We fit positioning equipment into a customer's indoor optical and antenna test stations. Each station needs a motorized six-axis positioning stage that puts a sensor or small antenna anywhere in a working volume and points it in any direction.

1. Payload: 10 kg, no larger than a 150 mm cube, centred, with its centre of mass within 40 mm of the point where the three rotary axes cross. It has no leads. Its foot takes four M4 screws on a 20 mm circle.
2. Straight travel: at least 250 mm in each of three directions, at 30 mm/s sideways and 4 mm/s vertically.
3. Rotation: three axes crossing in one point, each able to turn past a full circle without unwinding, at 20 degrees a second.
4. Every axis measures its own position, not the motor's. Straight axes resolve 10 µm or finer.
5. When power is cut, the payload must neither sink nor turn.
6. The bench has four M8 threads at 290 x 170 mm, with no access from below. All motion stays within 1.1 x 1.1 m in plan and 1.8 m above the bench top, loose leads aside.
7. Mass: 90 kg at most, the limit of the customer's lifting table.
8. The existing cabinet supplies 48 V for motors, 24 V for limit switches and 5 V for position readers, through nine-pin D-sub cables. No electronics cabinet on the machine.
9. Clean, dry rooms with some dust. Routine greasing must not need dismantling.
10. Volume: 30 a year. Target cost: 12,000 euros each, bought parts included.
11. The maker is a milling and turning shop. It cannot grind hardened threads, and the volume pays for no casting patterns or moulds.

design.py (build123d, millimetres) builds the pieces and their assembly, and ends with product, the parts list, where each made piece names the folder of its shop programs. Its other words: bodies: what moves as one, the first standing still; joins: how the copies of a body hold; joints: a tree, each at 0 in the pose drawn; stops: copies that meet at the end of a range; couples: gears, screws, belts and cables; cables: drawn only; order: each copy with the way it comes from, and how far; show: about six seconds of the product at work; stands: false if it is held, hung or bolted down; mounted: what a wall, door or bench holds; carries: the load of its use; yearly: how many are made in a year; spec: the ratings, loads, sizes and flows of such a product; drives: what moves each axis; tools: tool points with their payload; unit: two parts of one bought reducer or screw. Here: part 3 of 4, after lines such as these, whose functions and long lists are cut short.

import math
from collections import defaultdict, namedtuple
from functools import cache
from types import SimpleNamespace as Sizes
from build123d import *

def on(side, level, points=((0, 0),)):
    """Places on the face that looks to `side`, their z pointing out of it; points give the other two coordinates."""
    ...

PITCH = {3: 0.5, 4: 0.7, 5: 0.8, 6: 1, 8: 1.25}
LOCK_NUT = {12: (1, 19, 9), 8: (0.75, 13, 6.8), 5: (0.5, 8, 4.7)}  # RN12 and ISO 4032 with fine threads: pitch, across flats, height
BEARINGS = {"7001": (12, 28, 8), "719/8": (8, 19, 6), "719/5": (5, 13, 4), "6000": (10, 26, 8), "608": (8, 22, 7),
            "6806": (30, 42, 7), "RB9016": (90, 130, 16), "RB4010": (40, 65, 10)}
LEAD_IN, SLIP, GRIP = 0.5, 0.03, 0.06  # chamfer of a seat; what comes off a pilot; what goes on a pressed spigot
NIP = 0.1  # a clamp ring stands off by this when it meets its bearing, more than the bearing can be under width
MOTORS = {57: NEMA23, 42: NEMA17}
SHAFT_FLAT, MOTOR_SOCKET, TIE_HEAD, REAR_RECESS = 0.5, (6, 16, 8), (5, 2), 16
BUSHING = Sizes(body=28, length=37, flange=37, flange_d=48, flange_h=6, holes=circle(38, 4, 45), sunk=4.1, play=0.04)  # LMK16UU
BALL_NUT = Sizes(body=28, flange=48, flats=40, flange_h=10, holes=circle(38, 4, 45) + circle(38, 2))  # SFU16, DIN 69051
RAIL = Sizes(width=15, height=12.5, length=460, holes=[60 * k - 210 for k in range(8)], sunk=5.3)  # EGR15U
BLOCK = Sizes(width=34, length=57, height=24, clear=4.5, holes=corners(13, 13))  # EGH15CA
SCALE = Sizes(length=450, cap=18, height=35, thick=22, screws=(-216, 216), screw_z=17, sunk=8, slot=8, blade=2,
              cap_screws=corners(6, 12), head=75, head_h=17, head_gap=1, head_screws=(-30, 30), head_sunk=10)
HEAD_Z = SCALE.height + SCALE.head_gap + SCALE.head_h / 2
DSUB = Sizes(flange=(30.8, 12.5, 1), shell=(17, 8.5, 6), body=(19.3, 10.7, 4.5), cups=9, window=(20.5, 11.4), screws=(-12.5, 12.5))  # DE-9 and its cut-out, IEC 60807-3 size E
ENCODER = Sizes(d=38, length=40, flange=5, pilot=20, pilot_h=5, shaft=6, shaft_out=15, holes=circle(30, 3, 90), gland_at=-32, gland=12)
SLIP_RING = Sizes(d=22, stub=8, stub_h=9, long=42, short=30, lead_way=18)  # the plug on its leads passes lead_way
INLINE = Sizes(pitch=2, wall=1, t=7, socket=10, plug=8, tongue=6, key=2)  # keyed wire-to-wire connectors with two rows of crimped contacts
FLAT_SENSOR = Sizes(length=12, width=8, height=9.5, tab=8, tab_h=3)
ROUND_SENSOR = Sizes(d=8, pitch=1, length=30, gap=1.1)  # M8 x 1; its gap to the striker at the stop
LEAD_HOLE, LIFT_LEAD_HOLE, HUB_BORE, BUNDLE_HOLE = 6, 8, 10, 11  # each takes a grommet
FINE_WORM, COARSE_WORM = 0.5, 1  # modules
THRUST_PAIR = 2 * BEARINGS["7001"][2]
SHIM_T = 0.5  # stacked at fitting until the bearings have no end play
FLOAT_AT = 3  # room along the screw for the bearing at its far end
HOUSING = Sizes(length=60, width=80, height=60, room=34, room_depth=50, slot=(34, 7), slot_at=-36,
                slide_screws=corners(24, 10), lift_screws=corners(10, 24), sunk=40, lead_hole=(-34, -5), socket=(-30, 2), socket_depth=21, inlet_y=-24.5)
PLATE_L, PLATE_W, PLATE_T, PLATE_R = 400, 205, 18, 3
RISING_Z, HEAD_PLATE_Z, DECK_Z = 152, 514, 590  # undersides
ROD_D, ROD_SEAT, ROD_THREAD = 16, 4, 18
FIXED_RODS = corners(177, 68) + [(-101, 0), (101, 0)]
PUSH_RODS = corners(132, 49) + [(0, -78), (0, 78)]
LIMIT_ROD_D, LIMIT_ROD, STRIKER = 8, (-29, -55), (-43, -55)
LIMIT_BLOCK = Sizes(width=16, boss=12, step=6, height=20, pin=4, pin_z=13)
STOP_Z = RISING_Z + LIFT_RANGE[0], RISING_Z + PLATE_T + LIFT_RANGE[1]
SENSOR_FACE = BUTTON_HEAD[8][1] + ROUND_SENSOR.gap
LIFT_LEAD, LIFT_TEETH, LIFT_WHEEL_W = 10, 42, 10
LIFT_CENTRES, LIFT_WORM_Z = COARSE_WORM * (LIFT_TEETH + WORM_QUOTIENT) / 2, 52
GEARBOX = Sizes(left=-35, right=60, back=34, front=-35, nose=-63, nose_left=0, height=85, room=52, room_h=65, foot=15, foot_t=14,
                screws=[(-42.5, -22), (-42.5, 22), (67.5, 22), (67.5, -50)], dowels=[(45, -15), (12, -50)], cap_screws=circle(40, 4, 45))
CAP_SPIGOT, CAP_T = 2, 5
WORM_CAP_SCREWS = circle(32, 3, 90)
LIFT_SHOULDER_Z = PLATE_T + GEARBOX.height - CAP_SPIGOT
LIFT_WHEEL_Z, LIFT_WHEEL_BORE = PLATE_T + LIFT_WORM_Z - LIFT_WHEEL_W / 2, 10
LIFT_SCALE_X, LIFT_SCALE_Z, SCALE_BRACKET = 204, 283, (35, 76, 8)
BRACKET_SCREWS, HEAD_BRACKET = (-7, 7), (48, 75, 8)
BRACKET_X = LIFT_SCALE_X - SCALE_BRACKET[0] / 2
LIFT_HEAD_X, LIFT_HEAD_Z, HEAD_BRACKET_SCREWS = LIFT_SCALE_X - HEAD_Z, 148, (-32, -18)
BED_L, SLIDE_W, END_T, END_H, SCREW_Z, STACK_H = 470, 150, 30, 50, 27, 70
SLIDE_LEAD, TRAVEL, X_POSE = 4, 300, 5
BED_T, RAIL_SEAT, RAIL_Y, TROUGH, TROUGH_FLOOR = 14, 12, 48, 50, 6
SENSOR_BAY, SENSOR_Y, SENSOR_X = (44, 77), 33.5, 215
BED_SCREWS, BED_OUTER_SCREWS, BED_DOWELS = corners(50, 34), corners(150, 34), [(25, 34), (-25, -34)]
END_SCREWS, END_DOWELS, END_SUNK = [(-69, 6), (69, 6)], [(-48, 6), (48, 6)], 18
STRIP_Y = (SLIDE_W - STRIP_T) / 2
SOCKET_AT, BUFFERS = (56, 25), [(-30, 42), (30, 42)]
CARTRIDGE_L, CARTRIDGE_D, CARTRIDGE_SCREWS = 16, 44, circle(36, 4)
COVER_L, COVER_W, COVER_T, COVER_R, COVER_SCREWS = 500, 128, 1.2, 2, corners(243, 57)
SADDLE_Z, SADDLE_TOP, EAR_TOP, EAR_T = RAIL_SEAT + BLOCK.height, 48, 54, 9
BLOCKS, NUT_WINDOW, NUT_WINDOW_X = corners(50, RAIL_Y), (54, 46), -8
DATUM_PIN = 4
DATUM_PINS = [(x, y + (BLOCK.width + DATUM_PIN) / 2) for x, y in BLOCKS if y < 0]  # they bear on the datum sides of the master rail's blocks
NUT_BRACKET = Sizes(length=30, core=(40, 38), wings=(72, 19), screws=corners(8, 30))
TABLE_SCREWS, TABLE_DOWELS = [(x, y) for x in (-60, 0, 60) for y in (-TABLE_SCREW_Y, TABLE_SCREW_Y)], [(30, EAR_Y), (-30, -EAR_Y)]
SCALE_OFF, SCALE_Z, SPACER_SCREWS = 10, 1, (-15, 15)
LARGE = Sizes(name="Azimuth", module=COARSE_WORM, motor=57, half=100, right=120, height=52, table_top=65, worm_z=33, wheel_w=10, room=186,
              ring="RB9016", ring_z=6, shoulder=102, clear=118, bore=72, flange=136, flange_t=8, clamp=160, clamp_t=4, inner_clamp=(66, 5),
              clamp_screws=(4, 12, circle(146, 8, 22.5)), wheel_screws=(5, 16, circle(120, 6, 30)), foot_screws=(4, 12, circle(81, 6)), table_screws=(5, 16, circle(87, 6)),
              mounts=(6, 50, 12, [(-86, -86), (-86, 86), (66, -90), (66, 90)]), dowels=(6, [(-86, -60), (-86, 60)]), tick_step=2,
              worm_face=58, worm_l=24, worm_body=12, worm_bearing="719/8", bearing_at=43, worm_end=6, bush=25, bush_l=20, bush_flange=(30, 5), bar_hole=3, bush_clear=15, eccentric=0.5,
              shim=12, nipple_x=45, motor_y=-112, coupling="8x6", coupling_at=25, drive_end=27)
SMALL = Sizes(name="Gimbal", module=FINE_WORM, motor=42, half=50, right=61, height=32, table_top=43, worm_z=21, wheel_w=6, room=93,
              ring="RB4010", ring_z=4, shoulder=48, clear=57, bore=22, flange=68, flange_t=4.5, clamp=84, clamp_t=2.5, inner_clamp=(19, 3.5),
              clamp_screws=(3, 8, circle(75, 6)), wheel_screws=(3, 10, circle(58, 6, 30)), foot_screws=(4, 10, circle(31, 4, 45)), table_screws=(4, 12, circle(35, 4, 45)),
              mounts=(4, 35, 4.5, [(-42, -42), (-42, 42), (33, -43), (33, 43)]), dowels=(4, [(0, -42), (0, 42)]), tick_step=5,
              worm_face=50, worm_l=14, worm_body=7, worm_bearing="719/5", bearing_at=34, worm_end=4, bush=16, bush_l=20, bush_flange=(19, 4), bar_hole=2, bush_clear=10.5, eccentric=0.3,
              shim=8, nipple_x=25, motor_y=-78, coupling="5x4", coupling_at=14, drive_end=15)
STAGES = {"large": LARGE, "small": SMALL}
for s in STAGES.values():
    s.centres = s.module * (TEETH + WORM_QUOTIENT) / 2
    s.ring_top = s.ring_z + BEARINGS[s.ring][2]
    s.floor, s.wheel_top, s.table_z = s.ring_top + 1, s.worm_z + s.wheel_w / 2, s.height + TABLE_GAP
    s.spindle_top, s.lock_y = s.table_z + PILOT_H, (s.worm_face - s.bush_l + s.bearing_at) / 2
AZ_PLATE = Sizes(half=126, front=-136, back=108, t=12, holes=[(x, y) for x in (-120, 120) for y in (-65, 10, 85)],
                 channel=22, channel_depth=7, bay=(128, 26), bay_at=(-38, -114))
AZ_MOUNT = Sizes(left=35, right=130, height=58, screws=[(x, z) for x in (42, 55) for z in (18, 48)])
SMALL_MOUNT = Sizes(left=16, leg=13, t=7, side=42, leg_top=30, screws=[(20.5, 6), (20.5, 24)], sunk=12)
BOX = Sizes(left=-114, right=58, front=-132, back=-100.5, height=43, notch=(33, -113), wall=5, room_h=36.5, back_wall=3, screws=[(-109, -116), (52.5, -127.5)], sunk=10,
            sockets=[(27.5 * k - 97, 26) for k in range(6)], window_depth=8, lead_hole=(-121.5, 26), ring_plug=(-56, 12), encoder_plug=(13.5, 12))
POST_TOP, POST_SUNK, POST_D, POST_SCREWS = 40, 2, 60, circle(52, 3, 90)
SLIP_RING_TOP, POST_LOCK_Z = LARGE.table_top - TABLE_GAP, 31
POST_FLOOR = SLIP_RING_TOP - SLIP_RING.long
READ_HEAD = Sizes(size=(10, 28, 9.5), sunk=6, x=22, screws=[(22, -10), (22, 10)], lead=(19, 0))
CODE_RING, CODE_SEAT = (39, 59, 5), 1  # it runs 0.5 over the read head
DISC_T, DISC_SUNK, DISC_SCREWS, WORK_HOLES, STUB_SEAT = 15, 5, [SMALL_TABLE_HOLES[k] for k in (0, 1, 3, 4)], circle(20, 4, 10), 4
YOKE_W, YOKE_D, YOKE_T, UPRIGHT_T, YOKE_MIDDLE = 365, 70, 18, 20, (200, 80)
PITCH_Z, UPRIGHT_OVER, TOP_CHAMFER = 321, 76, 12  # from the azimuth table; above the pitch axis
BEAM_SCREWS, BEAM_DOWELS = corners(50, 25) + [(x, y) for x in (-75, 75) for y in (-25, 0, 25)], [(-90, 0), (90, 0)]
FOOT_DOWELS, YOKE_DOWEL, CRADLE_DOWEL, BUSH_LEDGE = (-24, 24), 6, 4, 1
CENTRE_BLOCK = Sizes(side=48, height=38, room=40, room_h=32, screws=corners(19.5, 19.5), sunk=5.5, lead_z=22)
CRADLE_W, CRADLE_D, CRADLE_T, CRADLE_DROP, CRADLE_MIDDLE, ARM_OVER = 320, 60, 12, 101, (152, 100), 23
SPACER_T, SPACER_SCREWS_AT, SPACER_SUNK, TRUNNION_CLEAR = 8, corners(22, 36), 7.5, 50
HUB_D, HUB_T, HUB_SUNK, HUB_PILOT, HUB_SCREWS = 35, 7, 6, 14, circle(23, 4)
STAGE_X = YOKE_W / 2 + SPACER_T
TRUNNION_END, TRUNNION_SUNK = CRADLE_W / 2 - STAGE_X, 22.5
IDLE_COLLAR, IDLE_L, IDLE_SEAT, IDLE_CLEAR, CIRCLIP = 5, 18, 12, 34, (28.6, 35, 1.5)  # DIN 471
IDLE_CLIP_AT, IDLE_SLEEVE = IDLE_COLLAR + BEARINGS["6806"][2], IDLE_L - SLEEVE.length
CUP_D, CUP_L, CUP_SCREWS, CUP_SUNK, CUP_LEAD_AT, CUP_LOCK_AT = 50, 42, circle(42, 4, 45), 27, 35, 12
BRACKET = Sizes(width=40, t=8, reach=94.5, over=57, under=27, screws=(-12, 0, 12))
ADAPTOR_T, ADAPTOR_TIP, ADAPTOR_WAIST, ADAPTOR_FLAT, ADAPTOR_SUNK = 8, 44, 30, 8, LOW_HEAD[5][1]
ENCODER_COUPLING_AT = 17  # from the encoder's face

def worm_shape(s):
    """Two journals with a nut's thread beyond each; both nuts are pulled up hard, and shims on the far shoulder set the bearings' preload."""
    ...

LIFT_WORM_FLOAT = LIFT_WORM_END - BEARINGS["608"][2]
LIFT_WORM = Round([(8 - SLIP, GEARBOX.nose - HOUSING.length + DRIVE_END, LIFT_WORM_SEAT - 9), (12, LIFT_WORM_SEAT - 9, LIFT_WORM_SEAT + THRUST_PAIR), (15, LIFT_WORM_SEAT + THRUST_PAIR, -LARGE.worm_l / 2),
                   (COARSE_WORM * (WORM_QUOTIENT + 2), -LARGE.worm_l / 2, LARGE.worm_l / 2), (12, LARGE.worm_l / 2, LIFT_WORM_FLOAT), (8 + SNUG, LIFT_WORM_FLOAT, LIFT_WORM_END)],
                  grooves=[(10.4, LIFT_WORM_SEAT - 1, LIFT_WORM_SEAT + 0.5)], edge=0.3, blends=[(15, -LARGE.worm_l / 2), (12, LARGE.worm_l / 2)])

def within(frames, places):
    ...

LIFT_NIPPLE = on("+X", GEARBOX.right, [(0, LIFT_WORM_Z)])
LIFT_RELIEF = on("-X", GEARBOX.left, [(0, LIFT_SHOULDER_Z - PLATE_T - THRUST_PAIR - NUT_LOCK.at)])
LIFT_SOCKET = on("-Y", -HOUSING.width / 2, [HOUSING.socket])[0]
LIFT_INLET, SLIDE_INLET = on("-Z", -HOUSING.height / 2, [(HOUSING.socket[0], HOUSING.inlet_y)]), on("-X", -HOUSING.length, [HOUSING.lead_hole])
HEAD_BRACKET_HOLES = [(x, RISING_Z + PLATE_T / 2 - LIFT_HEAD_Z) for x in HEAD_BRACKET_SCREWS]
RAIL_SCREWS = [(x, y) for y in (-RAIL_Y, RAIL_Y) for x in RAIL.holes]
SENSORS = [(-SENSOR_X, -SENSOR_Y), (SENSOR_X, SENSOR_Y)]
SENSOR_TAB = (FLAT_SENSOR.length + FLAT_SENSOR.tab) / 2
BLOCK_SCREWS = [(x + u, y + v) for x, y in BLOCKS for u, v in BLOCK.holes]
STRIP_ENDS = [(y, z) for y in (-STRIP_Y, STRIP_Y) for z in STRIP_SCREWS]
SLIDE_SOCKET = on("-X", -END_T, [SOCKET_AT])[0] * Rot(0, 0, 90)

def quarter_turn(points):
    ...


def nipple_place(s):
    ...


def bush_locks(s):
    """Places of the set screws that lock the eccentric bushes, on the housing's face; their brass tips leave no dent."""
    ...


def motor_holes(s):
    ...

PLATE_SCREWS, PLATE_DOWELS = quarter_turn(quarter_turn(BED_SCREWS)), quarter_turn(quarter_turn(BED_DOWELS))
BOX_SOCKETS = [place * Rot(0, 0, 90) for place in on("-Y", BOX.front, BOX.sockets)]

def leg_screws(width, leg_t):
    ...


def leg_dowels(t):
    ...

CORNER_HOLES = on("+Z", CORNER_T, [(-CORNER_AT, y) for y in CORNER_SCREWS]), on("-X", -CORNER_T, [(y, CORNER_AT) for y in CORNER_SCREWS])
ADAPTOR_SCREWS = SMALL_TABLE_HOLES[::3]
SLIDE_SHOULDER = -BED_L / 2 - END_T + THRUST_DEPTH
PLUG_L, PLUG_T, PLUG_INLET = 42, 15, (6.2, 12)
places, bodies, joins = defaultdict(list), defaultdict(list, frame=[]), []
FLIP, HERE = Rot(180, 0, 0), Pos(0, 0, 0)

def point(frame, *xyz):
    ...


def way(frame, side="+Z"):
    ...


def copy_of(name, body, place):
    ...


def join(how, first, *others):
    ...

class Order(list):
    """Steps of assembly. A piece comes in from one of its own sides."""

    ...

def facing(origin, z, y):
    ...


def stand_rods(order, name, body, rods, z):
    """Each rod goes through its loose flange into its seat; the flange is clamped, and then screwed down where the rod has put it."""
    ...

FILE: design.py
def bushings(order, body, rods, z):
    order.fit_all("Ball bushing", body, on("+Z", z, rods), "+Z", 40)
    order.screws(4, 12, body, HERE, within(on("+Z", z, rods), on("+Z", BUSHING.flange_h, BUSHING.holes)), BUSHING.sunk)


def limit_block(order, place, limit_rod):
    b, sensor = LIMIT_BLOCK, place * Pos(STRIKER[0] - LIMIT_ROD[0], 0)
    stop = order.put([copy_of("Limit block", "frame", place)], [0, 0, 1], HEAD_PLATE_Z + 30 - place.position.Z)[0]
    join("press", order.fit(f"Dowel {b.pin}x{b.width}", "frame", place * on("-Y", b.width / 2, [(0, b.pin_z)])[0], "+Z", b.width + 2), stop, limit_rod)
    order.fit("Round sensor", "frame", sensor * Pos(0, 0, SENSOR_FACE), "+Z", 18)
    order.fit("Sensor nut", "frame", sensor * Pos(0, 0, b.height), "+Z", 18)
    return stop


LIFT_HOUSING = Pos(LIFT_CENTRES, GEARBOX.nose, PLATE_T + LIFT_WORM_Z) * Rot(0, 0, 90)
LIFT_LINE = facing(point(LIFT_HOUSING, -HOUSING.length, 0, 0), (0, 1, 0), (0, 0, -1))
LIFT_SCALE = facing((LIFT_SCALE_X, -PLATE_W / 2 - SCALE_BRACKET[2], LIFT_SCALE_Z), (-1, 0, 0), (0, 1, 0))
LOWER_STOP, UPPER_STOP = Pos(*LIMIT_ROD, STOP_Z[0]) * FLIP, Pos(*LIMIT_ROD, STOP_Z[1])


def lift_drive():
    """The rising plate on its ball screw, with the gearbox and the motor on the screw's foot."""
    order, top, box = Order(), RISING_Z + PLATE_T, Pos(0, 0, PLATE_T)
    order.fit("Rising plate", "lift", Pos(0, 0, RISING_Z), "+Z", 30)
    bushings(order, "lift", FIXED_RODS, top)
    order.screws(8, 8, "lift", HERE, on("+Z", top, [STRIKER]) + on("-Z", RISING_Z, [STRIKER]), 0, "Button screw")
    spindle, journal = Order(), Pos(0, 0, HEAD_PLATE_Z + PLATE_T - BEARINGS["6000"][2])
    screw, nut = spindle.unit([("Lift ball screw", "lift screw", Pos(0, 0, LIFT_SHOULDER_Z)), ("Lift ball nut", "lift", Pos(0, 0, RISING_Z))], [0, 0, 1], 30)
    join("press", screw, spindle.bearing("6000", "lift screw", "frame", journal, "+Z", 15)[0])
    spindle.fit("E-clip 8", "lift screw", journal * Pos(0, 0, BEARINGS["6000"][2]), "+X", 18)
    order.group("lift spindle", spindle, [0, 0, -1], 420)
    order.screws(5, 20, "lift", HERE, on("-Z", RISING_Z - BALL_NUT.flange_h, BALL_NUT.holes), 0)

    gearbox = Order()
    gearbox.fit("Gearbox", "frame", box, "+Z", 30)
    gearbox.fit("Grease nipple", "frame", box * LIFT_NIPPLE[0], "+Z", 10)
    for z in (THRUST_PAIR, THRUST_PAIR / 2):
        gearbox.bearing("7001", "lift screw", "frame", Pos(0, 0, LIFT_SHOULDER_Z - z), "+Z", 25)
    gearbox.fit("Bearing shim", "frame", Pos(0, 0, LIFT_SHOULDER_Z), "+Z", 10)
    gearbox.fit("Bearing cap", "frame", box * Pos(0, 0, GEARBOX.height), "+Z", 10)
    gearbox.screws(4, 12, "frame", box, on("+Z", GEARBOX.height + CAP_T, GEARBOX.cap_screws), 0, "Countersunk screw")
    order.group("gearbox", gearbox, [0, 0, -1], 60)
    order.thrust_nut("lift screw", Pos(0, 0, LIFT_SHOULDER_Z - THRUST_PAIR) * FLIP * Rot(0, 0, 90), 75)
    order.screws(4, 10, "frame", box, LIFT_RELIEF, 0)
    order.fit("Wheel shim", "lift screw", Pos(0, 0, LIFT_WHEEL_Z + LIFT_WHEEL_W), "-Z", 65)
    order.fit("Key", "lift screw", Pos(0, 0, PLATE_T + LIFT_WORM_Z), "+X", 4, path=[[4, 0, 0], [0, 0, -65]])
    wheel = order.fit("Lift wheel", "lift screw", Pos(0, 0, LIFT_WHEEL_Z), "-Z", 65)
    order.fit("Wheel washer", "lift screw", Pos(0, 0, LIFT_WHEEL_Z) * FLIP, "+Z", 55)
    order.screws(4, 10, "lift screw", HERE, on("-Z", LIFT_WHEEL_Z - WASHER[2]), 0)
    axis = facing((LIFT_CENTRES, 0, PLATE_T + LIFT_WORM_Z), (0, 1, 0), (0, 0, 1))
    worm = order.fit("Lift worm", "lift worm", axis, "-Z", 110, lead=round(math.pi * COARSE_WORM, 4), at=point(axis, 0, 0, 0))
    join("press", worm, order.bearing("608", "lift worm", "frame", axis * Pos(0, 0, LIFT_WORM_FLOAT), "+Z", 15)[0])
    cap = box * on("+Y", GEARBOX.back, [(LIFT_CENTRES, LIFT_WORM_Z)])[0]
    order.fit("Worm cap", "frame", cap, "+Z", 10)
    order.screws(3, 10, "frame", cap, on("+Z", CAP_T, WORM_CAP_SCREWS), 0, "Countersunk screw")
    motor = order.motor_drive("Lift motor housing", LIFT_HOUSING, LIFT_LINE, "frame", "lift worm", LIFT_LEAD_HOLE, LIFT_INLET, HOUSING.lift_screws)
    order.socket("frame", LIFT_HOUSING * LIFT_SOCKET)
    return order, Sizes(screw=screw, nut=nut, wheel=wheel, worm=worm, motor=motor, axis=axis)


def build_lift(order):
    base = order.fit("Base plate", "frame", HERE, "+Z", 30)
    order.dowels(6, 16, "frame", HERE, on("+Z", PLATE_T, GEARBOX.dowels), base)
    stand_rods(order, "Fixed rod", "frame", FIXED_RODS, PLATE_T)
    limit_rod = order.fit("Limit rod", "frame", Pos(*LIMIT_ROD, PLATE_T - ROD_SEAT), "+Z", 20)
    lower = limit_block(order, LOWER_STOP, limit_rod)
    steps, lift = lift_drive()
    order.group("lift drive", steps, [0, 0, 1], HEAD_PLATE_Z + 10)
    order.screws(6, 25, "frame", HERE, on("+Z", PLATE_T + GEARBOX.foot_t, GEARBOX.screws), 0)
    stand_rods(order, "Push rod", "lift", PUSH_RODS, RISING_Z + PLATE_T)
    lift.stops = lower, limit_block(order, UPPER_STOP, limit_rod)

    head, top = Order(), HEAD_PLATE_Z + PLATE_T
    head.fit("Head plate", "frame", Pos(0, 0, HEAD_PLATE_Z), "+Z", 30)
    bushings(head, "frame", PUSH_RODS, top)
    order.group("head", head, [0, 0, 1], 100)
    order.screws(8, 20, "frame", HERE, on("+Z", top, FIXED_RODS))
    order.screws(4, 16, "frame", HERE, on("+Z", top, [LIMIT_ROD]))
    deck = Order()
    deck.dowels(6, 16, "lift", HERE, on("+Z", DECK_Z + PLATE_T, BED_DOWELS), deck.fit("Deck", "lift", Pos(0, 0, DECK_Z), "+Z", 20))
    order.group("deck", deck, [0, 0, 1], 20)
    order.screws(8, 20, "lift", HERE, on("+Z", DECK_Z + PLATE_T, PUSH_RODS))

    for z, up in ((0, 1), (top, -1)):
        bracket = facing((BRACKET_X, -PLATE_W / 2, z), (0, -1, 0), (0, 0, up))
        order.fit("Scale bracket", "frame", bracket, "+Z", 15)
        order.screws(4, 10, "frame", bracket, on("+Z", SCALE_BRACKET[2], [(x, PLATE_T / 2) for x in BRACKET_SCREWS]))
    bracket = facing((LIFT_HEAD_X, -PLATE_W / 2, LIFT_HEAD_Z), (0, -1, 0), (0, 0, 1))
    order.fit("Head bracket", "lift", bracket, "+Z", 15)
    order.screws(4, 10, "lift", bracket, on("+Z", HEAD_BRACKET[2], HEAD_BRACKET_HOLES))
    order.scale(LIFT_SCALE, "frame", "lift", LIFT_HEAD_Z - LIFT_SCALE_Z, 20)
    return lift


def end_screws(order, body, end):
    order.screws(4, 20, body, end, on("-X", -END_T, END_SCREWS), END_SUNK)


def buffers(order, body, end, block_copy):
    pads = order.fit_all("Buffer", body, [end * place * FLIP for place in on("+X", 0, BUFFERS)], "-Z", 8)
    join("glue", block_copy, *pads)
    return pads[0]

def rail_blocks(order, body, carriage, pair):
    order.fit_all("Rail block", body, [carriage * Pos(x, y, RAIL_SEAT) for x, y in pair], "+X", BED_L / 2 + BLOCK.length - pair[0][0])


def build_slide(order, name, frame, body, pose, bed_screws):
    """One covered slide; its carriage stands at `pose`. Pins are pressed into bed, saddle and table at the bench, so that no guide takes the force."""
    mover, rotor, carriage = f"{name} carriage", f"{name} screw", frame * Pos(pose, 0)
    near, far = frame * Pos(-BED_L / 2, 0), frame * Pos(BED_L / 2, 0) * Rot(0, 0, 180)
    base = Order()
    bed = base.fit("Slide bed", body, frame, "+Z", 20)
    for end in (near, far):
        base.dowels(4, 12, body, end, on("-X", 0, END_DOWELS), bed)
    order.group(f"{name} bed", base, [0, 0, 1], 20)
    order.screws(6, 20, body, frame, on("+Z", BED_T, bed_screws))
    order.fit_all("Rail", body, [frame * Pos(0, y, RAIL_SEAT) for y in (-RAIL_Y, RAIL_Y)], "+Z", 20)
    order.screws(4, 16, body, frame, on("+Z", RAIL_SEAT + RAIL.height, RAIL_SCREWS), RAIL.sunk)
    rail_blocks(order, mover, carriage, BLOCKS[:2])
    order.fit_all("Flat sensor", body, [frame * Pos(x, y, TROUGH_FLOOR) for x, y in SENSORS], "+Z", 25)
    order.screws(3, 8, body, frame, on("+Z", TROUGH_FLOOR + FLAT_SENSOR.tab_h, [(x + SENSOR_TAB, y) for x, y in SENSORS]), 0)
    motor_end = order.fit("Motor end block", body, near, "-X", 15)
    end_screws(order, body, near)
    first_pad = buffers(order, body, near, motor_end)
    order.socket(body, near * SLIDE_SOCKET)

    axis, spindle = frame * facing((0, 0, SCREW_Z), (1, 0, 0), (0, 0, 1)), Order()
    flange = axis * Pos(0, 0, pose - NUT_BRACKET.length / 2)
    screw, nut = spindle.unit([("Slide ball screw", rotor, axis * Pos(0, 0, SLIDE_SHOULDER)), ("Slide ball nut", mover, flange)], [0, 0, 1], 30)
    spindle.fit("Nut bracket", mover, carriage * Pos(0, 0, SCREW_Z), "+X", 280)
    spindle.screws(5, 20, mover, flange, on("-Z", -BALL_NUT.flange_h, BALL_NUT.holes), 0)
    journal = axis * Pos(0, 0, BED_L / 2 + FLOAT_AT)
    join("press", screw, spindle.bearing("6000", rotor, body, journal, "+Z", 15)[0])
    spindle.fit("E-clip 8", rotor, journal * Pos(0, 0, BEARINGS["6000"][2]), "+X", 18)
    order.group(f"{name} spindle", spindle, way(frame, "+X"), 70, path=[way(frame, (70, 0, 0)), [0, 0, 50]])
    rail_blocks(order, mover, carriage, BLOCKS[2:])
    line = axis * Pos(0, 0, -BED_L / 2 - END_T - HOUSING.length)
    motor = order.motor_drive("Slide motor housing", near * Pos(-END_T, 0, SCREW_Z), line, body, rotor, LEAD_HOLE, SLIDE_INLET, HOUSING.slide_screws)

    closing = Order()
    far_end = closing.fit("Far end block", body, far, "+Z", 30)
    closing.fit("Bearing cartridge", body, far * facing((0, 0, SCREW_Z), (-1, 0, 0), (0, 0, 1)), "-Z", 22)
    closing.screws(3, 20, body, far, on("-X", -END_T, [(y, SCREW_Z + z) for y, z in CARTRIDGE_SCREWS]), kind="Bright screw")
    last_pad = buffers(closing, body, far, far_end)
    order.group(f"{name} far end", closing, way(frame, "+X"), 25)
    end_screws(order, body, far)
    order.fit_all("Side strip", body, [frame * Pos(0, y) for y in (-STRIP_Y, STRIP_Y)], "+Z", 45)
    for end in (near, far):
        order.screws(3, 20, body, end, on("-X", -END_T, STRIP_ENDS), END_SUNK)

    pinned = Order()
    saddle = pinned.fit("Saddle", mover, carriage, "+Z", 25)
    pinned.dowels(DATUM_PIN, 16, mover, carriage, on("+Z", SADDLE_TOP - 8, DATUM_PINS), saddle)
    pinned.dowels(4, 12, mover, carriage, on("+Z", EAR_TOP + 0.5, TABLE_DOWELS), saddle)
    order.group(f"{name} saddle", pinned, [0, 0, 1], 25)
    order.screws(4, 12, mover, carriage, on("+Z", SADDLE_TOP, BLOCK_SCREWS))
    order.screws(5, 16, mover, carriage, on("+Z", SADDLE_TOP, NUT_BRACKET.screws))
    order.fit("Cover", body, frame * Pos(0, 0, END_H), "+Z", 15)
    order.screws(3, 8, body, frame, on("+Z", END_H + COVER_T, COVER_SCREWS), 0, "Button screw")
    top = Order()
    table = top.fit("Slide table", mover, carriage * Pos(0, 0, EAR_TOP), "+Z", 15)
    top.dowels(6, 16, mover, carriage, on("+Z", STACK_H, quarter_turn(BED_DOWELS)), table)
    order.group(f"{name} table", top, [0, 0, 1], 15)
    order.screws(4, 20, mover, carriage, on("+Z", STACK_H, TABLE_SCREWS))

    spacer = carriage * on("-Y", -SLIDE_W / 2, [(0, SCALE_Z + HEAD_Z)])[0]
    order.fit("Head spacer", mover, spacer, "+Z", 20)
    order.screws(4, 12, mover, spacer, on("+Z", SCALE_OFF, [(x, 0) for x in SPACER_SCREWS]))
    order.fit_all("Stand-off", body, [frame * place for place in on("-Y", -SLIDE_W / 2, [(x, SCALE_Z + SCALE.screw_z) for x in SCALE.screws])], "+Z", 20)
    scale = frame * Pos(0, -SLIDE_W / 2 - SCALE_OFF, SCALE_Z)
    order.scale(scale, body, mover, pose, 30)
    return Sizes(name=name, body=body, mover=mover, rotor=rotor, frame=frame, pose=pose, line=line, axis=axis, scale=scale,
                 screw=screw, nut=nut, motor=motor, saddle=saddle, pads=(first_pad, last_pad))


def build_stage(name, s, frame, body, mover, foot, table_turn=0):
    """A worm table, built aside. `foot` closes the spindle under its bearing.
    Wheel and table have play on their pilots: each is clocked true to the spindle's journal, and tapped over, before its screws are tightened."""
    order, rotor = Order(), f"{name} worm"
    housing = order.fit(f"{s.name} housing", body, frame, "+Z", 30)
    order.fit("Grease nipple", body, frame * nipple_place(s)[0], "+Z", 10)
    order.bearing(s.ring, mover, body, frame * Pos(0, 0, s.ring_z), "+Z", s.height)
    order.fit(f"{s.name} outer clamp", body, frame * Pos(0, 0, s.floor + NIP), "+Z", s.height)
    m, length, holes = s.clamp_screws
    order.screws(m, length, body, frame, on("+Z", s.floor + NIP + s.clamp_t, holes), 0, "Countersunk screw")

    turning = Order()
    turning.fit(f"{s.name} spindle", mover, frame, "+Z", 30)
    wheel = turning.fit(f"{s.name} wheel", mover, frame * Pos(0, 0, s.wheel_top - s.wheel_w), "-Z", s.wheel_top)
    m, length, holes = s.wheel_screws
    turning.screws(m, length, mover, frame, on("+Z", s.wheel_top + s.flange_t, holes), 0)
    order.group(f"{name} spindle", turning, way(frame), s.height)
    m, length, holes = s.foot_screws
    if foot == "Drive trunnion":
        order.fit(foot, mover, frame, "-Z", 12)
        order.screws(m, 20, mover, frame, on("-Z", TRUNNION_END, holes), TRUNNION_SUNK)
    else:
        order.fit(foot, mover, frame * Pos(0, 0, s.ring_z), "-Z", 12)
        order.screws(m, length, mover, frame, on("-Z", s.ring_z - s.inner_clamp[1], holes), 0, "Countersunk screw")

    axis = frame * facing((s.centres, 0, s.worm_z), (0, 1, 0), (0, 0, 1))
    aside = way(frame, (2 * s.module + 0.3, 0, s.eccentric))
    worm = order.fit(f"{s.name} worm", rotor, axis, "-Z", 2 * s.worm_face, path=[aside, way(frame, (0, -2 * s.worm_face - 5, 0))])
    d, _, width = BEARINGS[s.worm_bearing]
    order.fit(f"Worm shim {d}", rotor, axis * Pos(0, 0, s.bearing_at - SHIM_T), "+Z", 30)
    for which, end in (("near", axis * Rot(0, 180, 0)), ("far", axis)):
        carrier = Order()
        bush = carrier.fit(f"{s.name} eccentric bush", body, end * Pos(0, s.eccentric, s.worm_face), "+Z", 10)
        join("press", bush, carrier.bearing(s.worm_bearing, rotor, body, end * Pos(0, 0, s.bearing_at), "+Z", 25)[1])
        order.group(f"{name} {which} bush", carrier, way(end), 55)
        order.fit(f"Lock nut M{d}", rotor, end * Pos(0, 0, s.bearing_at + width), "+Z", 45)
    m, length, wall = (5, 8, s.right - s.centres) if s is LARGE else (4, 12, s.worm_z + s.eccentric)
    order.soft_screws(m, length, body, frame, bush_locks(s), wall - (s.bush - SLIP) / 2 - length)

    line = axis * Pos(0, 0, s.motor_y)
    coupling = line * Pos(0, 0, s.coupling_at)
    order.fit(f"Coupling {s.coupling}", rotor, coupling, "-Z", 35)
    if s is LARGE:
        order.fit("Azimuth motor mount", body, frame, "-Y", 15)
        order.screws(5, 16, body, frame, on("-Y", s.motor_y, AZ_MOUNT.screws), kind="Bright screw")
        motor = order.motor(s.motor, line, body, rotor, 1, 30)
    else:
        drive = Order()
        drive.fit("Gimbal motor mount", body, frame, "-Y", 15)
        motor = drive.motor(s.motor, line, body, rotor, 1, 25)
        drive.screws(3, 8, body, frame, on("+Y", s.motor_y + SMALL_MOUNT.t, motor_holes(s)))
        order.group(f"{name} motor", drive, way(frame, "-Y"), 30)
        order.screws(3, 20, body, frame, on("-Y", s.motor_y, SMALL_MOUNT.screws), SMALL_MOUNT.sunk)
    order.coupling_screws(s.coupling, rotor, coupling)

    top, turned_table = Order(), frame * Rot(0, 0, table_turn)
    table = (top if s is LARGE else order).fit(f"{s.name} table", mover, turned_table * Pos(0, 0, s.table_z), "+Z", 12)
    if s is LARGE:
        top.dowels(6, 16, mover, frame, on("+Z", s.table_top, BEAM_DOWELS), table)
        join("glue", table, top.fit("Code ring", mover, frame * Pos(0, 0, s.spindle_top + CODE_SEAT - CODE_RING[2]), "-Z", 10))
        order.group("azimuth table", top, way(frame), 15)
    m, length, holes = s.table_screws
    order.screws(m, length, mover, frame, on("+Z", s.table_top, holes))
    return order, Sizes(name=name, body=body, mover=mover, rotor=rotor, frame=frame, table_frame=turned_table, line=line, axis=axis,
                        housing=housing, wheel=wheel, worm=worm, motor=motor)


def mount_stage(order, steps, stage, s):
    order.group(f"{stage.name} stage", steps, way(stage.frame), 80)
    m, length, sunk, holes = s.mounts
    order.screws(m, length, stage.body, stage.frame, on("+Z", s.height, holes), sunk)


X_FRAME = Pos(0, 0, DECK_Z + PLATE_T)
Y_FRAME = X_FRAME * Pos(X_POSE, 0, STACK_H) * Rot(0, 0, 90)
AZIMUTH = X_FRAME * Pos(X_POSE, 0, 2 * STACK_H + AZ_PLATE.t)
YOKE = AZIMUTH * Pos(0, 0, LARGE.table_top)
CROSSING = YOKE * Pos(0, 0, PITCH_Z)
PITCH_STAGE = CROSSING * facing((STAGE_X, 0, 0), (1, 0, 0), (0, 0, 1))
IDLE = CROSSING * facing((0, 0, 0), (-1, 0, 0), (0, 0, 1))
ROLL = CROSSING * Pos(0, 0, -CRADLE_DROP)
PITCH_ENCODER = PITCH_STAGE * Pos(0, 0, BRACKET.reach + BRACKET.t - SPACER_T) * Rot(0, 180, 0)
ROLL_ENCODER = ROLL * Pos(0, 0, -CRADLE_T)
AZIMUTH_SLIP_RING = AZIMUTH * Pos(0, 0, SLIP_RING_TOP) * FLIP
IDLE_SLIP_RING = IDLE * Pos(0, 0, CRADLE_W / 2 + IDLE_L + 1)
RING_PLUG, ENCODER_PLUG = (AZIMUTH * facing((x, BOX.back - BOX.back_wall, z), (0, -1, 0), (0, 0, -1)) for x, z in (BOX.ring_plug, BOX.encoder_plug))
YOKE_PLUG = YOKE * facing((0, 2, YOKE_T + CENTRE_BLOCK.room_h), (0, 0, -1), (0, 1, 0))
PITCH_PLUG = YOKE * facing((YOKE_W / 2, -22, 142), (1, 0, 0), (0, 0, 1))
ROLL_PLUG = ROLL * facing((CRADLE_T - CRADLE_W / 2, -4, 53), (1, 0, 0), (0, 0, -1))


def build_azimuth(order):
    """The slip ring's and the read head's leads are laid in the open channel as the post goes on; the stage comes down over the post, and the box goes on last."""
    body, plate, post, box = "y carriage", Order(), Order(), Order()
    post.fit("Centre post", body, AZIMUTH, "+Z", 10)
    post.fit("Ring read head", body, AZIMUTH * Pos(READ_HEAD.x, 0, POST_TOP), "+Z", 10)
    post.screws(3, 8, body, AZIMUTH, on("+Z", POST_TOP + READ_HEAD.size[2], READ_HEAD.screws), READ_HEAD.sunk)
    _, stub = post.unit([("Azimuth slip ring body", body, AZIMUTH_SLIP_RING), ("Azimuth slip ring stub", "yoke", AZIMUTH_SLIP_RING)], [0, 0, 1], 25)
    post.set_screws(4, 12, body, AZIMUTH, on("-X", -SLIP_RING.d / 2 + 0.02 - 12, [(0, POST_LOCK_Z)]))
    base = plate.fit("Azimuth plate", body, AZIMUTH, "+Z", 30)
    plate.dowels(6, 16, body, AZIMUTH, on("+Z", 0, LARGE.dowels[1]), base)
    plate.group("centre post", post, [0, 0, 1], 10)
    plate.screws(4, 12, body, AZIMUTH, on("-Z", -AZ_PLATE.t, POST_SCREWS))
    order.group("azimuth base", plate, [0, 0, 1], 20)
    order.screws(6, 20, body, AZIMUTH, on("+Z", 0, PLATE_SCREWS))
    steps, stage = build_stage("azimuth", LARGE, AZIMUTH, body, "yoke", "Azimuth inner clamp")
    mount_stage(order, steps, stage, LARGE)
    stage.stub = stub

    cover = box.fit("Connector box", body, AZIMUTH, "+Z", 10)
    box.grommet(LEAD_HOLE, body, AZIMUTH, on("+X", BOX.right, [BOX.lead_hole]), cover)
    for ways, place in ((24, RING_PLUG), (6, ENCODER_PLUG)):
        box.connector(ways, body, place, cover, "+Y", 30)
    for place in BOX_SOCKETS:
        box.socket(body, AZIMUTH * place)
    order.group("connector box", box, [0, 0, 1], 70)
    order.screws(3, 40, body, AZIMUTH, on("+Z", BOX.height, BOX.screws), BOX.sunk)
    return stage


def build_frame(order, body, frame, width, t, leg_t, legs, corner, m, length, dowel):
    """Two legs, each with its dowels pressed in, stand on the ends of a beam, screwed from below and stiffened by corner brackets."""
    copies = []
    for turn, name in zip((0, 180), legs):
        foot, pinned = frame * Rot(0, 0, turn) * Pos(width / 2 - leg_t, 0, t), Order()
        copies.append(pinned.fit(name, body, foot, "+Z", 15))
        pinned.dowels(dowel, 16, body, foot, leg_dowels(leg_t), copies[-1])
        if name == "Drive upright":
            pinned.dowels(4, 20, body, PITCH_STAGE, on("+Z", -SPACER_T / 2, SMALL.dowels[1]), copies[-1])
        order.group(f"{body} leg {len(copies)}", pinned, [0, 0, 1], 15)
        order.fit(corner, body, foot, "-X", 15)
        for holes in CORNER_HOLES:
            order.screws(4, 12, body, foot, holes)
    order.screws(m, length, body, frame, leg_screws(width, leg_t))
    return copies


def build_yoke(order, azimuth):
    yoke = Order()
    base = yoke.fit("Yoke beam", "yoke", YOKE, "+Z", 30)
    drive_upright, _ = build_frame(yoke, "yoke", YOKE, YOKE_W, YOKE_T, UPRIGHT_T, ("Drive upright", "Idle upright"), "Yoke corner", 6, 25, YOKE_DOWEL)
    order.group("yoke", yoke, [0, 0, 1], 20)
    order.screws(6, 20, "yoke", YOKE, on("+Z", YOKE_T, BEAM_SCREWS))
    join("press", order.fit("Stub bush", "yoke", YOKE * Pos(0, 0, BUSH_LEDGE), "+Z", 25), base, azimuth.stub)
    centre, middle = Order(), YOKE * Pos(0, 0, YOKE_T)
    cover = centre.fit("Centre block", "yoke", middle, "+Z", 15)
    centre.grommet(BUNDLE_HOLE, "yoke", middle, on("-Y", -CENTRE_BLOCK.side / 2, [(0, CENTRE_BLOCK.lead_z)]), cover)
    centre.connector(24, "yoke", YOKE_PLUG, cover, travel=40)
    order.group("centre block", centre, [0, 0, 1], 15)
    order.screws(3, 40, "yoke", YOKE, on("+Z", YOKE_T + CENTRE_BLOCK.height, CENTRE_BLOCK.screws), CENTRE_BLOCK.sunk)

    inner_face = PITCH_STAGE * Pos(0, 0, -SPACER_T - UPRIGHT_T)
    order.fit("Stage spacer", "yoke", PITCH_STAGE, "+Z", 20)
    order.screws(5, 20, "yoke", inner_face, on("-Z", 0, SPACER_SCREWS_AT), SPACER_SUNK)
    steps, pitch = build_stage("pitch", SMALL, PITCH_STAGE, "yoke", "cradle", "Drive trunnion", 90)
    mount_stage(order, steps, pitch, SMALL)
    order.fit("Encoder adaptor", "cradle", pitch.table_frame * Pos(0, 0, SMALL.table_top), "+Z", 10)
    order.screws(5, 10, "cradle", pitch.table_frame, on("+Z", SMALL.table_top + ADAPTOR_T, ADAPTOR_SCREWS), ADAPTOR_SUNK, "Low-head screw")
    order.fit("Bracket bar", "yoke", CROSSING * Pos(YOKE_W / 2, 0, BRACKET.over), "+Z", 30)
    order.screws(3, 20, "yoke", inner_face, on("-Z", 0, [(y, BRACKET.over) for y in BRACKET.screws]), BRACKET.t)
    reader, plate, coupling = Order(), PITCH_STAGE * Pos(0, 0, BRACKET.reach - SPACER_T), PITCH_ENCODER * Pos(0, 0, ENCODER_COUPLING_AT)
    reader.fit("Encoder plate", "yoke", plate, "+Z", 20)
    reader.encoder(PITCH_ENCODER, "yoke", "cradle")
    reader.screws(3, 10, "yoke", plate, on("-Z", 0, ENCODER.holes))
    coupling *= Rot(0, 0, 90)
    reader.fit("Coupling 6x6", "cradle", coupling, "+Z", 25)
    reader.coupling_screws("6x6", "cradle", coupling, 0, [0])
    order.group("pitch encoder", reader, way(PITCH_STAGE), 20)
    order.screws(3, 12, "yoke", plate, on("+Z", BRACKET.t, [(x, BRACKET.over) for x in BRACKET.screws]))
    order.coupling_screws("6x6", "cradle", coupling, 0, [1])
    order.connector(6, "yoke", PITCH_PLUG, drive_upright)

    idler, collar = Order(), IDLE * Pos(0, 0, CRADLE_W / 2)
    trunnion = idler.fit("Idle trunnion", "cradle", collar, "+Z", 20)
    pitch.sleeve = idler.fit("Stub sleeve", "cradle", collar * Pos(0, 0, IDLE_SLEEVE), "+Z", 10)
    join("press", trunnion, pitch.sleeve, idler.bearing("6806", "cradle", "yoke", collar * Pos(0, 0, IDLE_COLLAR), "+Z", 18)[0])
    idler.fit("Circlip 30", "cradle", collar * Pos(0, 0, IDLE_CLIP_AT), "+Z", 10)
    order.group("idle pivot", idler, way(IDLE, "-Z"), 25)
    return pitch


def build_cradle(order, pitch):
    cradle, under = Order(), ROLL_ENCODER
    base = cradle.fit("Cradle beam", "cradle", under, "+Z", 30)
    _, idle_arm = build_frame(cradle, "cradle", under, CRADLE_W, CRADLE_T, CRADLE_T, ("Cradle arm", "Cradle arm"), "Cradle corner", 5, 20, CRADLE_DOWEL)
    cradle.connector(6, "cradle", ROLL_PLUG, idle_arm)
    cradle.encoder(under, "cradle", "roll table")
    cradle.screws(3, 12, "cradle", ROLL, on("+Z", 0, ENCODER.holes), 5.5)
    cradle.dowels(4, 12, "cradle", ROLL, on("+Z", 0, SMALL.dowels[1]), base)
    steps, roll = build_stage("roll", SMALL, ROLL, "cradle", "roll table", "Gimbal inner clamp")
    mount_stage(cradle, steps, roll, SMALL)

    top, face, coupling = Order(), ROLL * Pos(0, 0, SMALL.table_top), under * Pos(0, 0, ENCODER_COUPLING_AT) * Rot(0, 0, -30)
    roll.disc = top.fit("Work disc", "roll table", face, "+Z", 20)
    join("press", roll.disc, top.fit("Encoder stub", "roll table", face, "-Z", 10))
    top.fit("Coupling 6x6", "roll table", coupling, "-Z", 15)
    top.coupling_screws("6x6", "roll table", coupling, 0, [1])
    cradle.group("work disc", top, [0, 0, 1], 55)
    cradle.screws(5, 16, "roll table", face, on("+Z", DISC_T, DISC_SCREWS), DISC_SUNK)
    cradle.coupling_screws("6x6", "roll table", coupling, 0, [0])
    order.group("cradle", cradle, [0, -1, 0], 160)
    for side in (PITCH_STAGE * Pos(0, 0, -STAGE_X), IDLE):
        hub = side * Pos(0, 0, CRADLE_W / 2 - CRADLE_T + HUB_SUNK - HUB_T) * FLIP
        hub_copy = order.fit("Hub", "cradle", hub, "+Z", 25)
        order.screws(4, 16, "cradle", hub, on("+Z", 0, HUB_SCREWS))
    order.grommet(HUB_BORE, "cradle", hub, [HERE], hub_copy)

    cup, seat_face = Order(), IDLE * Pos(0, 0, YOKE_W / 2)
    cup.grommet(LEAD_HOLE, "yoke", seat_face, on("-Y", -CUP_D / 2, [(0, CUP_LEAD_AT)]), cup.fit("Slip ring cup", "yoke", seat_face, "+Z", 20))
    _, stub = cup.unit([("Pitch slip ring body", "yoke", IDLE_SLIP_RING), ("Pitch slip ring stub", "cradle", IDLE_SLIP_RING)], way(IDLE, "-Z"), 35)
    join("press", pitch.sleeve, stub)
    cup.set_screws(4, 12, "yoke", seat_face, on("-X", -SLIP_RING.d / 2 + 0.02 - 12, [(0, CUP_LOCK_AT)]))
    order.group("slip ring", cup, way(IDLE), 20)
    order.screws(3, 20, "yoke", seat_face, on("+Z", CUP_L, CUP_SCREWS), CUP_SUNK)
    return roll


WASHER = (4.3, 16, 1.5)
PLUGS = [facing((226, 98, PLUG_T / 2), (-1, -0.2, 0), (0, 0, 1)), facing((352, -16, PLUG_T / 2), (1, 0.25, 0), (0, 0, 1)), facing((-262, 60, PLUG_T / 2), (1, 0, 0), (0, 0, 1))]
order = Order()
lift = build_lift(order)
x_slide = build_slide(order, "x", X_FRAME, "lift", X_POSE, BED_SCREWS + BED_OUTER_SCREWS)
y_slide = build_slide(order, "y", Y_FRAME, "x carriage", 0, BED_SCREWS)
azimuth = build_azimuth(order)
pitch = build_yoke(order, azimuth)
roll = build_cradle(order, pitch)
order.fit_all("D-sub plug", "frame", PLUGS, "+Y", 20)


# ================================================================ cables
# Rails, all from the controller's cabinet through the D-subs: 48 V 7.5 A for the six microstep drivers, cut by the cabinet's latching stop button;
# 24 V 0.5 A for the six limit sensors (normally closed); 5 V 1 A for the three scales and three encoders, which stay powered after a stop.
# The cabinet holds the mains fuse and earth and a fuse for each rail; the machine has no mains, and the sockets' shells bond it to the cabinet.
# Lift, X and Y motors: drivers 1 to 3, set to 0.9, 1.1 and 1.1 A, each by its axis's D-sub (5 A a pin), which also carries that axis's two limit inputs.
# Azimuth motor: driver 4, set to 1.3 A, sixth socket of the box. Azimuth ring encoder: quadrature input 4, fifth socket.
# Pitch and roll motors: drivers 5 and 6, set to 1.5 A, first and second socket; their encoders: inputs 5 and 6, third and fourth socket.
# These four pass the 24-way azimuth slip ring, and the roll axis's two the 12-way pitch slip ring too (2 A a way).
# The azimuth slip ring unplugs at both ends, under the connector box and under the centre block; each encoder has its own plug, and each motor its socket.
# The pitch slip ring's crimped contacts go into their shells once its leads are through the hub.
# Scales: quadrature inputs 1 to 3, by their own armoured leads and plugs. The encoders' index marks are the rotary axes' home. The worms hold without brakes.
# The cabinet's cables hang free from the D-subs, as the scales' leads do: the machine has no cable chain.
# Each bundle is drawn as one lead, and the adhesive clips that hold it to the faces it runs along are left out
LEAD_D, ENCODER_LEAD_D, SCALE_LEAD_D, SENSOR_LEAD_D = 3, 4.5, 6, 2
BLACK, GREY, ARMOUR = "black rubber", "grey plastic", "stainless steel"


def run(body, frame, *points):
    return [[body, point(frame, *p)] for p in points]


def cable(d, finish, *runs):
    return {"d": d, "finish": finish, "through": [p for points in runs for p in points]}


def motor_socket(frame, side):
    m = MOTORS[frame]
    return side * (m.frame / 2 + MOTOR_SOCKET[0] / 2), 0, MOTOR_SOCKET[2] - m.length


def coil(x, y, radii, start, turn, heights):
    """Loose turns on the floor, each a little above or below the one before."""
    count = round(abs(turn) / 40)
    steps = [(k / count, math.radians(start + turn * k / count)) for k in range(count + 1)]
    return [(x + (r := radii[0] + (radii[1] - radii[0]) * t) * math.cos(a) + 7 * math.sin(a / 2.3), y + r * math.sin(a), heights[0] + (heights[1] - heights[0]) * t) for t, a in steps]


def head_outlet(scale, at):
    return scale, (at - SCALE.head / 2, -SCALE.thick / 2, HEAD_Z), (at - SCALE.head / 2 - 12, -SCALE.thick / 2, HEAD_Z)


def slide_cables(s):
    end = s.frame * Pos(-BED_L / 2, 0)
    back, corner = DSUB.cups - END_T, (TROUGH / 2 - 1.3, TROUGH_FLOOR + 1.2)
    y, z = SOCKET_AT
    return [
        cable(LEAD_D, BLACK, run(s.body, s.line, motor_socket(57, -1), (-33, -1, -50), (-34, -4, -25), (*HOUSING.lead_hole, -5), (*HOUSING.lead_hole, 30), (*HOUSING.lead_hole, 65)),
              run(s.body, end, (-19, -34, 22), (-11, -34, 19), (-8, -29, 12), (-8, -21, 6.5), (-8, 0, 6), (-8, 21, 6.5), (-8, 38, 18.5), (-9, 47, 20.5), (-15, y - 1, z - 2), (back, y, z - 1))),
        cable(SENSOR_LEAD_D, BLACK, run(s.body, end, (BED_L / 2 - SENSOR_X - FLAT_SENSOR.length / 2, -SENSOR_Y, 14), (3, -SENSOR_Y + 0.5, 14), (-2.5, -29, 12), (-4, -21, 6.5), (-4, 0, 6), (-4, 21, 6.5),
                                        (-4, 38, 18.5), (-5, 49, 21), (-13, y + 1, z + 2), (back, y + 1, z + 4))),
        cable(SENSOR_LEAD_D, BLACK, run(s.body, s.frame, (SENSOR_X - FLAT_SENSOR.length / 2, SENSOR_Y, 14), (204, 32, 12.5), (197, 25, 8.5), *[(x, *corner) for x in (188, 175, 100, 0, -100, -175, -190, -205)]),
              run(s.body, end, (14, 25, 8), (5, 28, 10.5), (-1.2, 33, 15), (-1.5, 38, 19), (-1.5, 46, 21), (-6, y - 1, z - 4), (-15, y + 2, z - 5), (back, y + 2, z - 5))),
    ]


def lift_cables():
    x, y, _ = point(LIFT_HOUSING, HOUSING.socket[0], HOUSING.inlet_y, 0)
    cups, _, z = point(LIFT_HOUSING * LIFT_SOCKET, 0, 0, -DSUB.cups)
    rise = lambda u, v: [(x + u - 12, y + v, 26), (x + u - 2, y + v, 31), (x + u, y + v, 40), (x + u, y + v, 52), (x + u, y + v, z - 9), (x + u + 2, y + 2 * v, z - 2.5), (cups, y + 2 * v, z - u)]
    tail = (STRIKER[0] - LIMIT_ROD[0], 0, SENSOR_FACE + ROUND_SENSOR.length)
    top, under, edge = point(UPPER_STOP, *tail)[2], HEAD_PLATE_Z - 1.3, 1.3 - PLATE_W / 2
    behind, upper, lower = edge - SCALE_BRACKET[2], HEAD_PLATE_Z + PLATE_T - SCALE_BRACKET[1], SCALE_BRACKET[1]
    down_the_scale = [(edge, under - 8), (edge, under - 20), (edge, upper + 12), (edge, upper - 1), (edge - 4, upper - 8), (behind, upper - 16), *[(behind, z) for z in (420, 380, 280, 150, 110)],
                      (behind, lower + 16), (edge - 4, lower + 8), (edge, lower + 1), (edge, lower - 12), (edge, 40), (edge, 28)]
    return [
        cable(LEAD_D, BLACK, run("frame", LIFT_LINE, motor_socket(57, -1), (-34, 3, -45), (-34, 20, -15), (-24, 38, 10)), run("frame", HERE, (24, y - 2, 26), *rise(0, -1.5))),
        cable(SENSOR_LEAD_D, BLACK, run("frame", LOWER_STOP, tail), run("frame", HERE, (*STRIKER, 75), (-43, -60, 45), (-38, -76, 28), (-15, y + 4, 23), (20, y + 2, 23), *rise(-1.3, 1.5))),
        cable(SENSOR_LEAD_D, BLACK, run("frame", UPPER_STOP, tail), run("frame", HERE, (*STRIKER, top + 12), (-43, -63, under - 6), (-41, -80, under - 0.5), (-30, -96, under),
              *[(u, -98, under) for u in (-15, 0, 60, 120, 165, 180)], (191, -100, under - 2), *[(195, *p) for p in down_the_scale], (191, -100, 21.5),
              *[(u, -98.5, PLATE_T + 1.3) for u in (182, 165, 130, 100)], (x + 16, y, 21), (x + 5, y + 1.5, 27), *rise(1.3, 1.5)[2:])),
    ]


def scale_cables():
    rear = [(0, 0, -PLUG_L - 18), (0, 0, -PLUG_L), (0, 0, PLUG_INLET[1] - PLUG_L)]
    return [
        cable(SCALE_LEAD_D, ARMOUR, run("lift", *head_outlet(LIFT_SCALE, LIFT_HEAD_Z - LIFT_SCALE_Z)),
              run("frame", HERE, (160, -133, 50), (181, -137, 13), (216, -112, 3), (250, -46, 3), *coil(284, 92, (96, 62), -75, 1080, (3, 18)), (335, 72, 14), (325, 108, 10)), run("frame", PLUGS[0], *rear)),
        cable(SCALE_LEAD_D, ARMOUR, run("y carriage", *head_outlet(y_slide.scale, 0), (-70, -24, 44), (-92, -36, 20)),
              run("x carriage", HERE, (139, -119, 611)), run("frame", HERE, (156, -142, 473), (176, -150, 326), (204, -142, 166), (220, -80, 62), (245, -45, 28),
                                                            *coil(290, -85, (50, 76), 70, -1150, (26, 3))[:-3], (240, -62, 3), (262, -42, 5)), run("frame", PLUGS[1], *rear)),
        cable(SCALE_LEAD_D, ARMOUR, run("x carriage", *head_outlet(x_slide.scale, X_POSE), (-68, -22, 42), (-90, -36, 15)),
              run("frame", HERE, (-108, -132, 500), (-125, -146, 369), (-150, -150, 255), (-200, -140, 140), (-240, -136, 70), (-296, -137, 18), (-361, -141, 10), (-438, -161, 3), (-462, -219, 3), (-432, -269, 3),
                  (-367, -278, 3), (-344, -220, 3), (-340, -145, 3), (-365, -70, 17), (-430, 0, 10), (-496, 22, 3), (-528, -18, 3), (-481, -84, 3), (-405, -122, 10), (-348, -110, 10), (-329, -64, 3),
                  (-335, 3, 3), (-371, 61, 3), (-435, 91, 3), (-490, 78, 3), (-532, 20, 10), (-564, -35, 3), (-527, -98, 3), (-452, -124, 3), (-384, -103, 3), (-352, -43, 10), (-350, 25, 10)), run("frame", PLUGS[2], *rear)),
    ]


def plug_ends(place, body, x=0):
    """Where a lead leaves a connector's socket, and where one leaves its plug; each run starts at the connector."""
    c = INLINE
    return [run(body, place, (x, y, c.t / 2), (x, y + math.copysign(3, y), c.t / 2)) for y in (-c.socket, c.plug)]

def gimbal_cables():
    low, cups, body = -AZ_PLATE.channel_depth + 2.5, BOX.front + DSUB.cups, "y carriage"

    def in_channel(lane, y):
        return [(lane, -14, low + 1), (lane, -30, low), (lane, -60, low), (lane, y + 12, low)]

    def box_leads(k, place, across, way_in):
        """Up to a plug in the bay, and from its socket to the cups of the k-th D-sub."""
        (x, z), (socket, plug) = BOX.sockets[k], plug_ends(place, body, across)
        start = point(AZIMUTH.inverse() * place, across, 0, 0)[0]
        return [cable(LEAD_D, BLACK, run(body, AZIMUTH, *way_in), plug[::-1]),
                cable(LEAD_D, BLACK, socket, run(body, AZIMUTH, (start + 0.3 * (x - start), -109, z + 5), (x + 0.1 * (start - x), -116, z + 3), (x, cups, z)))]

    lower = []
    for k, (u, v, lane) in enumerate([(-2, 1.6, -7), (-1.4, -1.6, -3.5), (1.4, 1.6, 0), (2, -1.6, 3.5)]):
        across, y = 9 - 6 * k, -106 - 3.2 * (3 - k)
        lower += box_leads(k, RING_PLUG, across, [(u, v, POST_FLOOR), (u * 1.5, v, 15), (lane, v - 3, 4), *in_channel(lane, y), (lane - 10, y, low), (BOX.ring_plug[0] - across + 9, (y - 107) / 2, low)])
    lower += box_leads(4, ENCODER_PLUG, 0, [(*READ_HEAD.lead, POST_TOP), (*READ_HEAD.lead, 30), (*READ_HEAD.lead, 19), (15, -2, 9), (9, -7, 1), *in_channel(7, -107), (10, -104, low + 1)])
    lower += [cable(LEAD_D, BLACK, run(body, azimuth.line, motor_socket(57, 1), (32, -1, -50), (33, -5, -25)),
                    run(body, AZIMUTH, (BOX.right + 2, *BOX.lead_hole), (BOX.right - 11, *BOX.lead_hole), (BOX.sockets[5][0] + 2, cups, BOX.lead_hole[1])))]

    stub_top, exit_z, edge = SLIP_RING_TOP + SLIP_RING.stub_h - LARGE.table_top, YOKE_T + CENTRE_BLOCK.lead_z, YOKE_W / 2
    rotor_leads = cable(ENCODER_LEAD_D, BLACK, run("yoke", YOKE, (0, 0, stub_top), (0, 1, YOKE_T), (0, 9, YOKE_T + 11), (0, 16.5, exit_z - 1)), plug_ends(YOKE_PLUG, "yoke")[1][::-1])

    def along_beam(side, u, v, y):
        """From the socket in the centre block, along the beam's front and round the foot of an upright."""
        return plug_ends(YOKE_PLUG, "yoke", -2 * u - v)[0] + run("yoke", YOKE, (u, -19, exit_z + v), (u, -26, exit_z + v), (u + side, y + 3, exit_z - 8), (side * 16, y - 2, YOKE_T + 3), (side * 50, y - 1, YOKE_T + 2),
                                                                 (side * 110, y - 1, YOKE_T + 2), (side * (edge - 25), y - 1, YOKE_T + 3), (side * (edge - 2), y - 2, YOKE_T + 9), (side * (edge + 4), y + 7, YOKE_T + 32))

    (pitch_socket, pitch_plug), (roll_socket, roll_plug) = plug_ends(PITCH_PLUG, "yoke"), plug_ends(ROLL_PLUG, "cradle")
    gland = -ENCODER.d / 2 - ENCODER.gland
    upper = [
        rotor_leads,
        cable(ENCODER_LEAD_D, GREY, run("yoke", PITCH_ENCODER, (0, gland, ENCODER.gland_at), (0, gland - 7, ENCODER.gland_at)),
              run("yoke", YOKE, (298, -6, 262), (262, -4, 227), (222, -6, 212), (197, -14, 208), (edge + 4, -21, 190)), pitch_plug[::-1]),
        cable(LEAD_D, BLACK, along_beam(1, 2, 1.8, -37), run("yoke", YOKE, (edge + 2, -25, 100)), pitch_socket[::-1]),
        cable(LEAD_D, BLACK, along_beam(1, 2, -1.8, -40.5), run("yoke", YOKE, (edge + 2, -30, 100), (edge + 2, -29, 190), (edge + 8, -12, 222)),
              run("yoke", pitch.line, (36, -8, -12), (27, -1, -20), motor_socket(42, 1))),
        cable(LEAD_D, BLACK, along_beam(-1, -2, 0, -37), run("yoke", YOKE, (-edge - 2, -27, 120), (-edge - 3, -22, 228), (-edge - 18, -10, 265)),
              run("yoke", IDLE * Pos(0, 0, edge), (0, -CUP_D / 2 - 6, CUP_LEAD_AT - 1), (0, -20, CUP_LEAD_AT), (0, -10, CUP_LEAD_AT), (0, -3, CUP_LEAD_AT - 2.5)), run("yoke", IDLE_SLIP_RING, (0, 0, SLIP_RING.short))),
    ]

    arm = CRADLE_T - CRADLE_W / 2

    def down_the_arm(y):
        """From the pitch slip ring's stub through the hub, and down onto the arm."""
        start = -CRADLE_W / 2 - IDLE_L - 1 + SLIP_RING.stub_h
        return [(start, y, CRADLE_DROP), (arm - 10, y, CRADLE_DROP), (arm + 1, y, CRADLE_DROP), (arm + 9, y, CRADLE_DROP - 9)]

    cradle = [
        cable(LEAD_D, BLACK, run("cradle", ROLL, *down_the_arm(-1.8), (arm + 6, -3, CRADLE_DROP - 24)), roll_socket[::-1]),
        cable(ENCODER_LEAD_D, GREY, roll_plug, run("cradle", ROLL, (arm + 7, -12, 35), (arm + 11, -26, 31), (arm + 10, -40, 14), (arm + 30, -42, -1), (-92, -48, -2), (-72, -55, -4), (-40, -52, -22)),
              run("cradle", ROLL_ENCODER, (-14, gland - 14, ENCODER.gland_at + 5), (0, gland - 4, ENCODER.gland_at), (0, gland, ENCODER.gland_at))),
        cable(LEAD_D, BLACK, run("cradle", ROLL, *down_the_arm(1.8), (arm + 5, 4, CRADLE_DROP - 32), (arm + 6, 4, 48), (arm + 14, 2, 28), (arm + 28, -8, 13), (-90, -30, 3), (-60, -52, 3), (-25, -57, 5), (5, -72, 13)),
              run("cradle", roll.line, (32, -2, -14), (25, 0, -22), motor_socket(42, 1))),
    ]
    return lower + upper + cradle


# ================================================================ pieces
ALUMINIUM, ANODISED, BLACK_STEEL, BRIGHT = "aluminium 6061-T6", "black anodised", "blackened steel", "stainless steel"
SHAFTING, BRONZE = "hardened shaft steel", "phosphor bronze"
WORM_STEEL = "alloy steel 42CrMo4"  # sold at 30 HRC, cut to size and lapped, with no quench after it; no machine here grinds a hardened thread


def made(name, material=ALUMINIUM, finish=ANODISED, **more):
    return {name: {"folder": name.lower().replace(" ", "_").replace("-", "_"), "material": material, "finish": finish, **more}}


def bought(name, what, finish, material, grams, **more):
    return {name: {"bought": what, "finish": finish, "material": material, "grams": grams, **more}}


def threads(holes, d, depth, male=False, pitch=None, start=0):
    return [{"male": male, "d": d, "pitch": pitch or PITCH[d], "from": point(hole, 0, 0, -start), "to": point(hole, 0, 0, -depth)} for hole in holes]


def worm_threads(s):
    d, shape = BEARINGS[s.worm_bearing][0], worm_shape(s)
    return [thread for side, groove, end in (("-Z", shape.grooves[0][1], shape.outside[1][1]), ("+Z", shape.grooves[1][2], shape.outside[-1][2]))
            for thread in threads(on(side, end), d, abs(end - groove), True, LOCK_NUT[d][0])]


pieces = {}
for name in ("Base plate", "Rising plate", "Head plate", "Deck", "Limit block", "Gearbox", "Bearing cap", "Worm cap", "Lift motor housing", "Slide motor housing", "Knob 57", "Knob 42",
             "Scale bracket", "Head bracket", "Slide bed", "Motor end block", "Far end block", "Bearing cartridge", "Side strip", "Saddle", "Nut bracket", "Slide table", "Head spacer", "Stand-off",
             "Azimuth plate", "Connector box", "Centre post", "Azimuth housing", "Gimbal housing", "Azimuth motor mount", "Gimbal motor mount", "Azimuth table", "Gimbal table",
             "Azimuth outer clamp", "Azimuth inner clamp", "Gimbal outer clamp", "Gimbal inner clamp", "Work disc", "Encoder stub", "Yoke beam", "Drive upright", "Idle upright", "Yoke corner", "Centre block",
             "Stage spacer", "Bracket bar", "Encoder plate", "Encoder adaptor", "Slip ring cup", "Cradle beam", "Cradle arm", "Cradle corner"):
    pieces |= made(name)
pieces |= made("Fixed rod", SHAFTING, "chrome") | made("Push rod", SHAFTING, "chrome") | made("Limit rod", "steel C45", "nickel")
for name in ("Azimuth spindle", "Gimbal spindle", "Drive trunnion", "Idle trunnion"):
    pieces |= made(name, "alloy steel 42CrMo4", BLACK_STEEL)
pieces |= made("Cover", "stainless steel 304", BRIGHT) | made("Hub", "stainless steel 303", BRIGHT) | made("Lift wheel", BRONZE, "bronze")
pieces |= made("Lift worm", WORM_STEEL, "steel", threads=threads(on("-Z", LIFT_WORM.outside[1][1]), 12, 8, True, LOCK_NUT[12][0]))
for s in STAGES.values():
    pieces |= made(f"{s.name} worm", WORM_STEEL, "steel", threads=worm_threads(s)) | made(f"{s.name} wheel", BRONZE, "bronze") | made(f"{s.name} eccentric bush")

STANDARDS = {"Cap screw": ("ISO4762", BLACK_STEEL), "Bright screw": ("ISO4762", BRIGHT), "Countersunk screw": ("ISO10642", BLACK_STEEL), "Button screw": ("ISO7380", BRIGHT),
             "Set screw": ("ISO4026", BLACK_STEEL), "Dowel": ("ISO2338", "steel"), "E-clip": ("DIN6799", BLACK_STEEL)}
for name in places:
    kind, _, size = name.rpartition(" ")
    if kind in STANDARDS:
        pieces[name] = {"bought": f"{STANDARDS[kind][0]} {size}", "finish": STANDARDS[kind][1]}
    elif kind == "Brass-tipped screw":
        m, length = map(int, size[1:].split("x"))
        pieces |= bought(name, f"hexagon socket set screw {size} with a brass tip", BLACK_STEEL, "steel", round(m * m * length / 200, 1), threads=threads([HERE], m, length, True))
for kind, (d, outside, width) in BEARINGS.items():
    what = "crossed roller bearing" if kind.startswith("RB") else "sealed angular contact ball bearing" if kind.startswith("7") else "sealed ball bearing"
    for ring, low, high in (("inner", d, (d + outside) / 2), ("outer", (d + outside) / 2, outside)):
        pieces |= bought(f"Bearing {kind} {ring} ring", f"{what} {kind}, {d} x {outside} x {width}", "steel", "steel", round(0.005 * (high ** 2 - low ** 2) * width, 1))
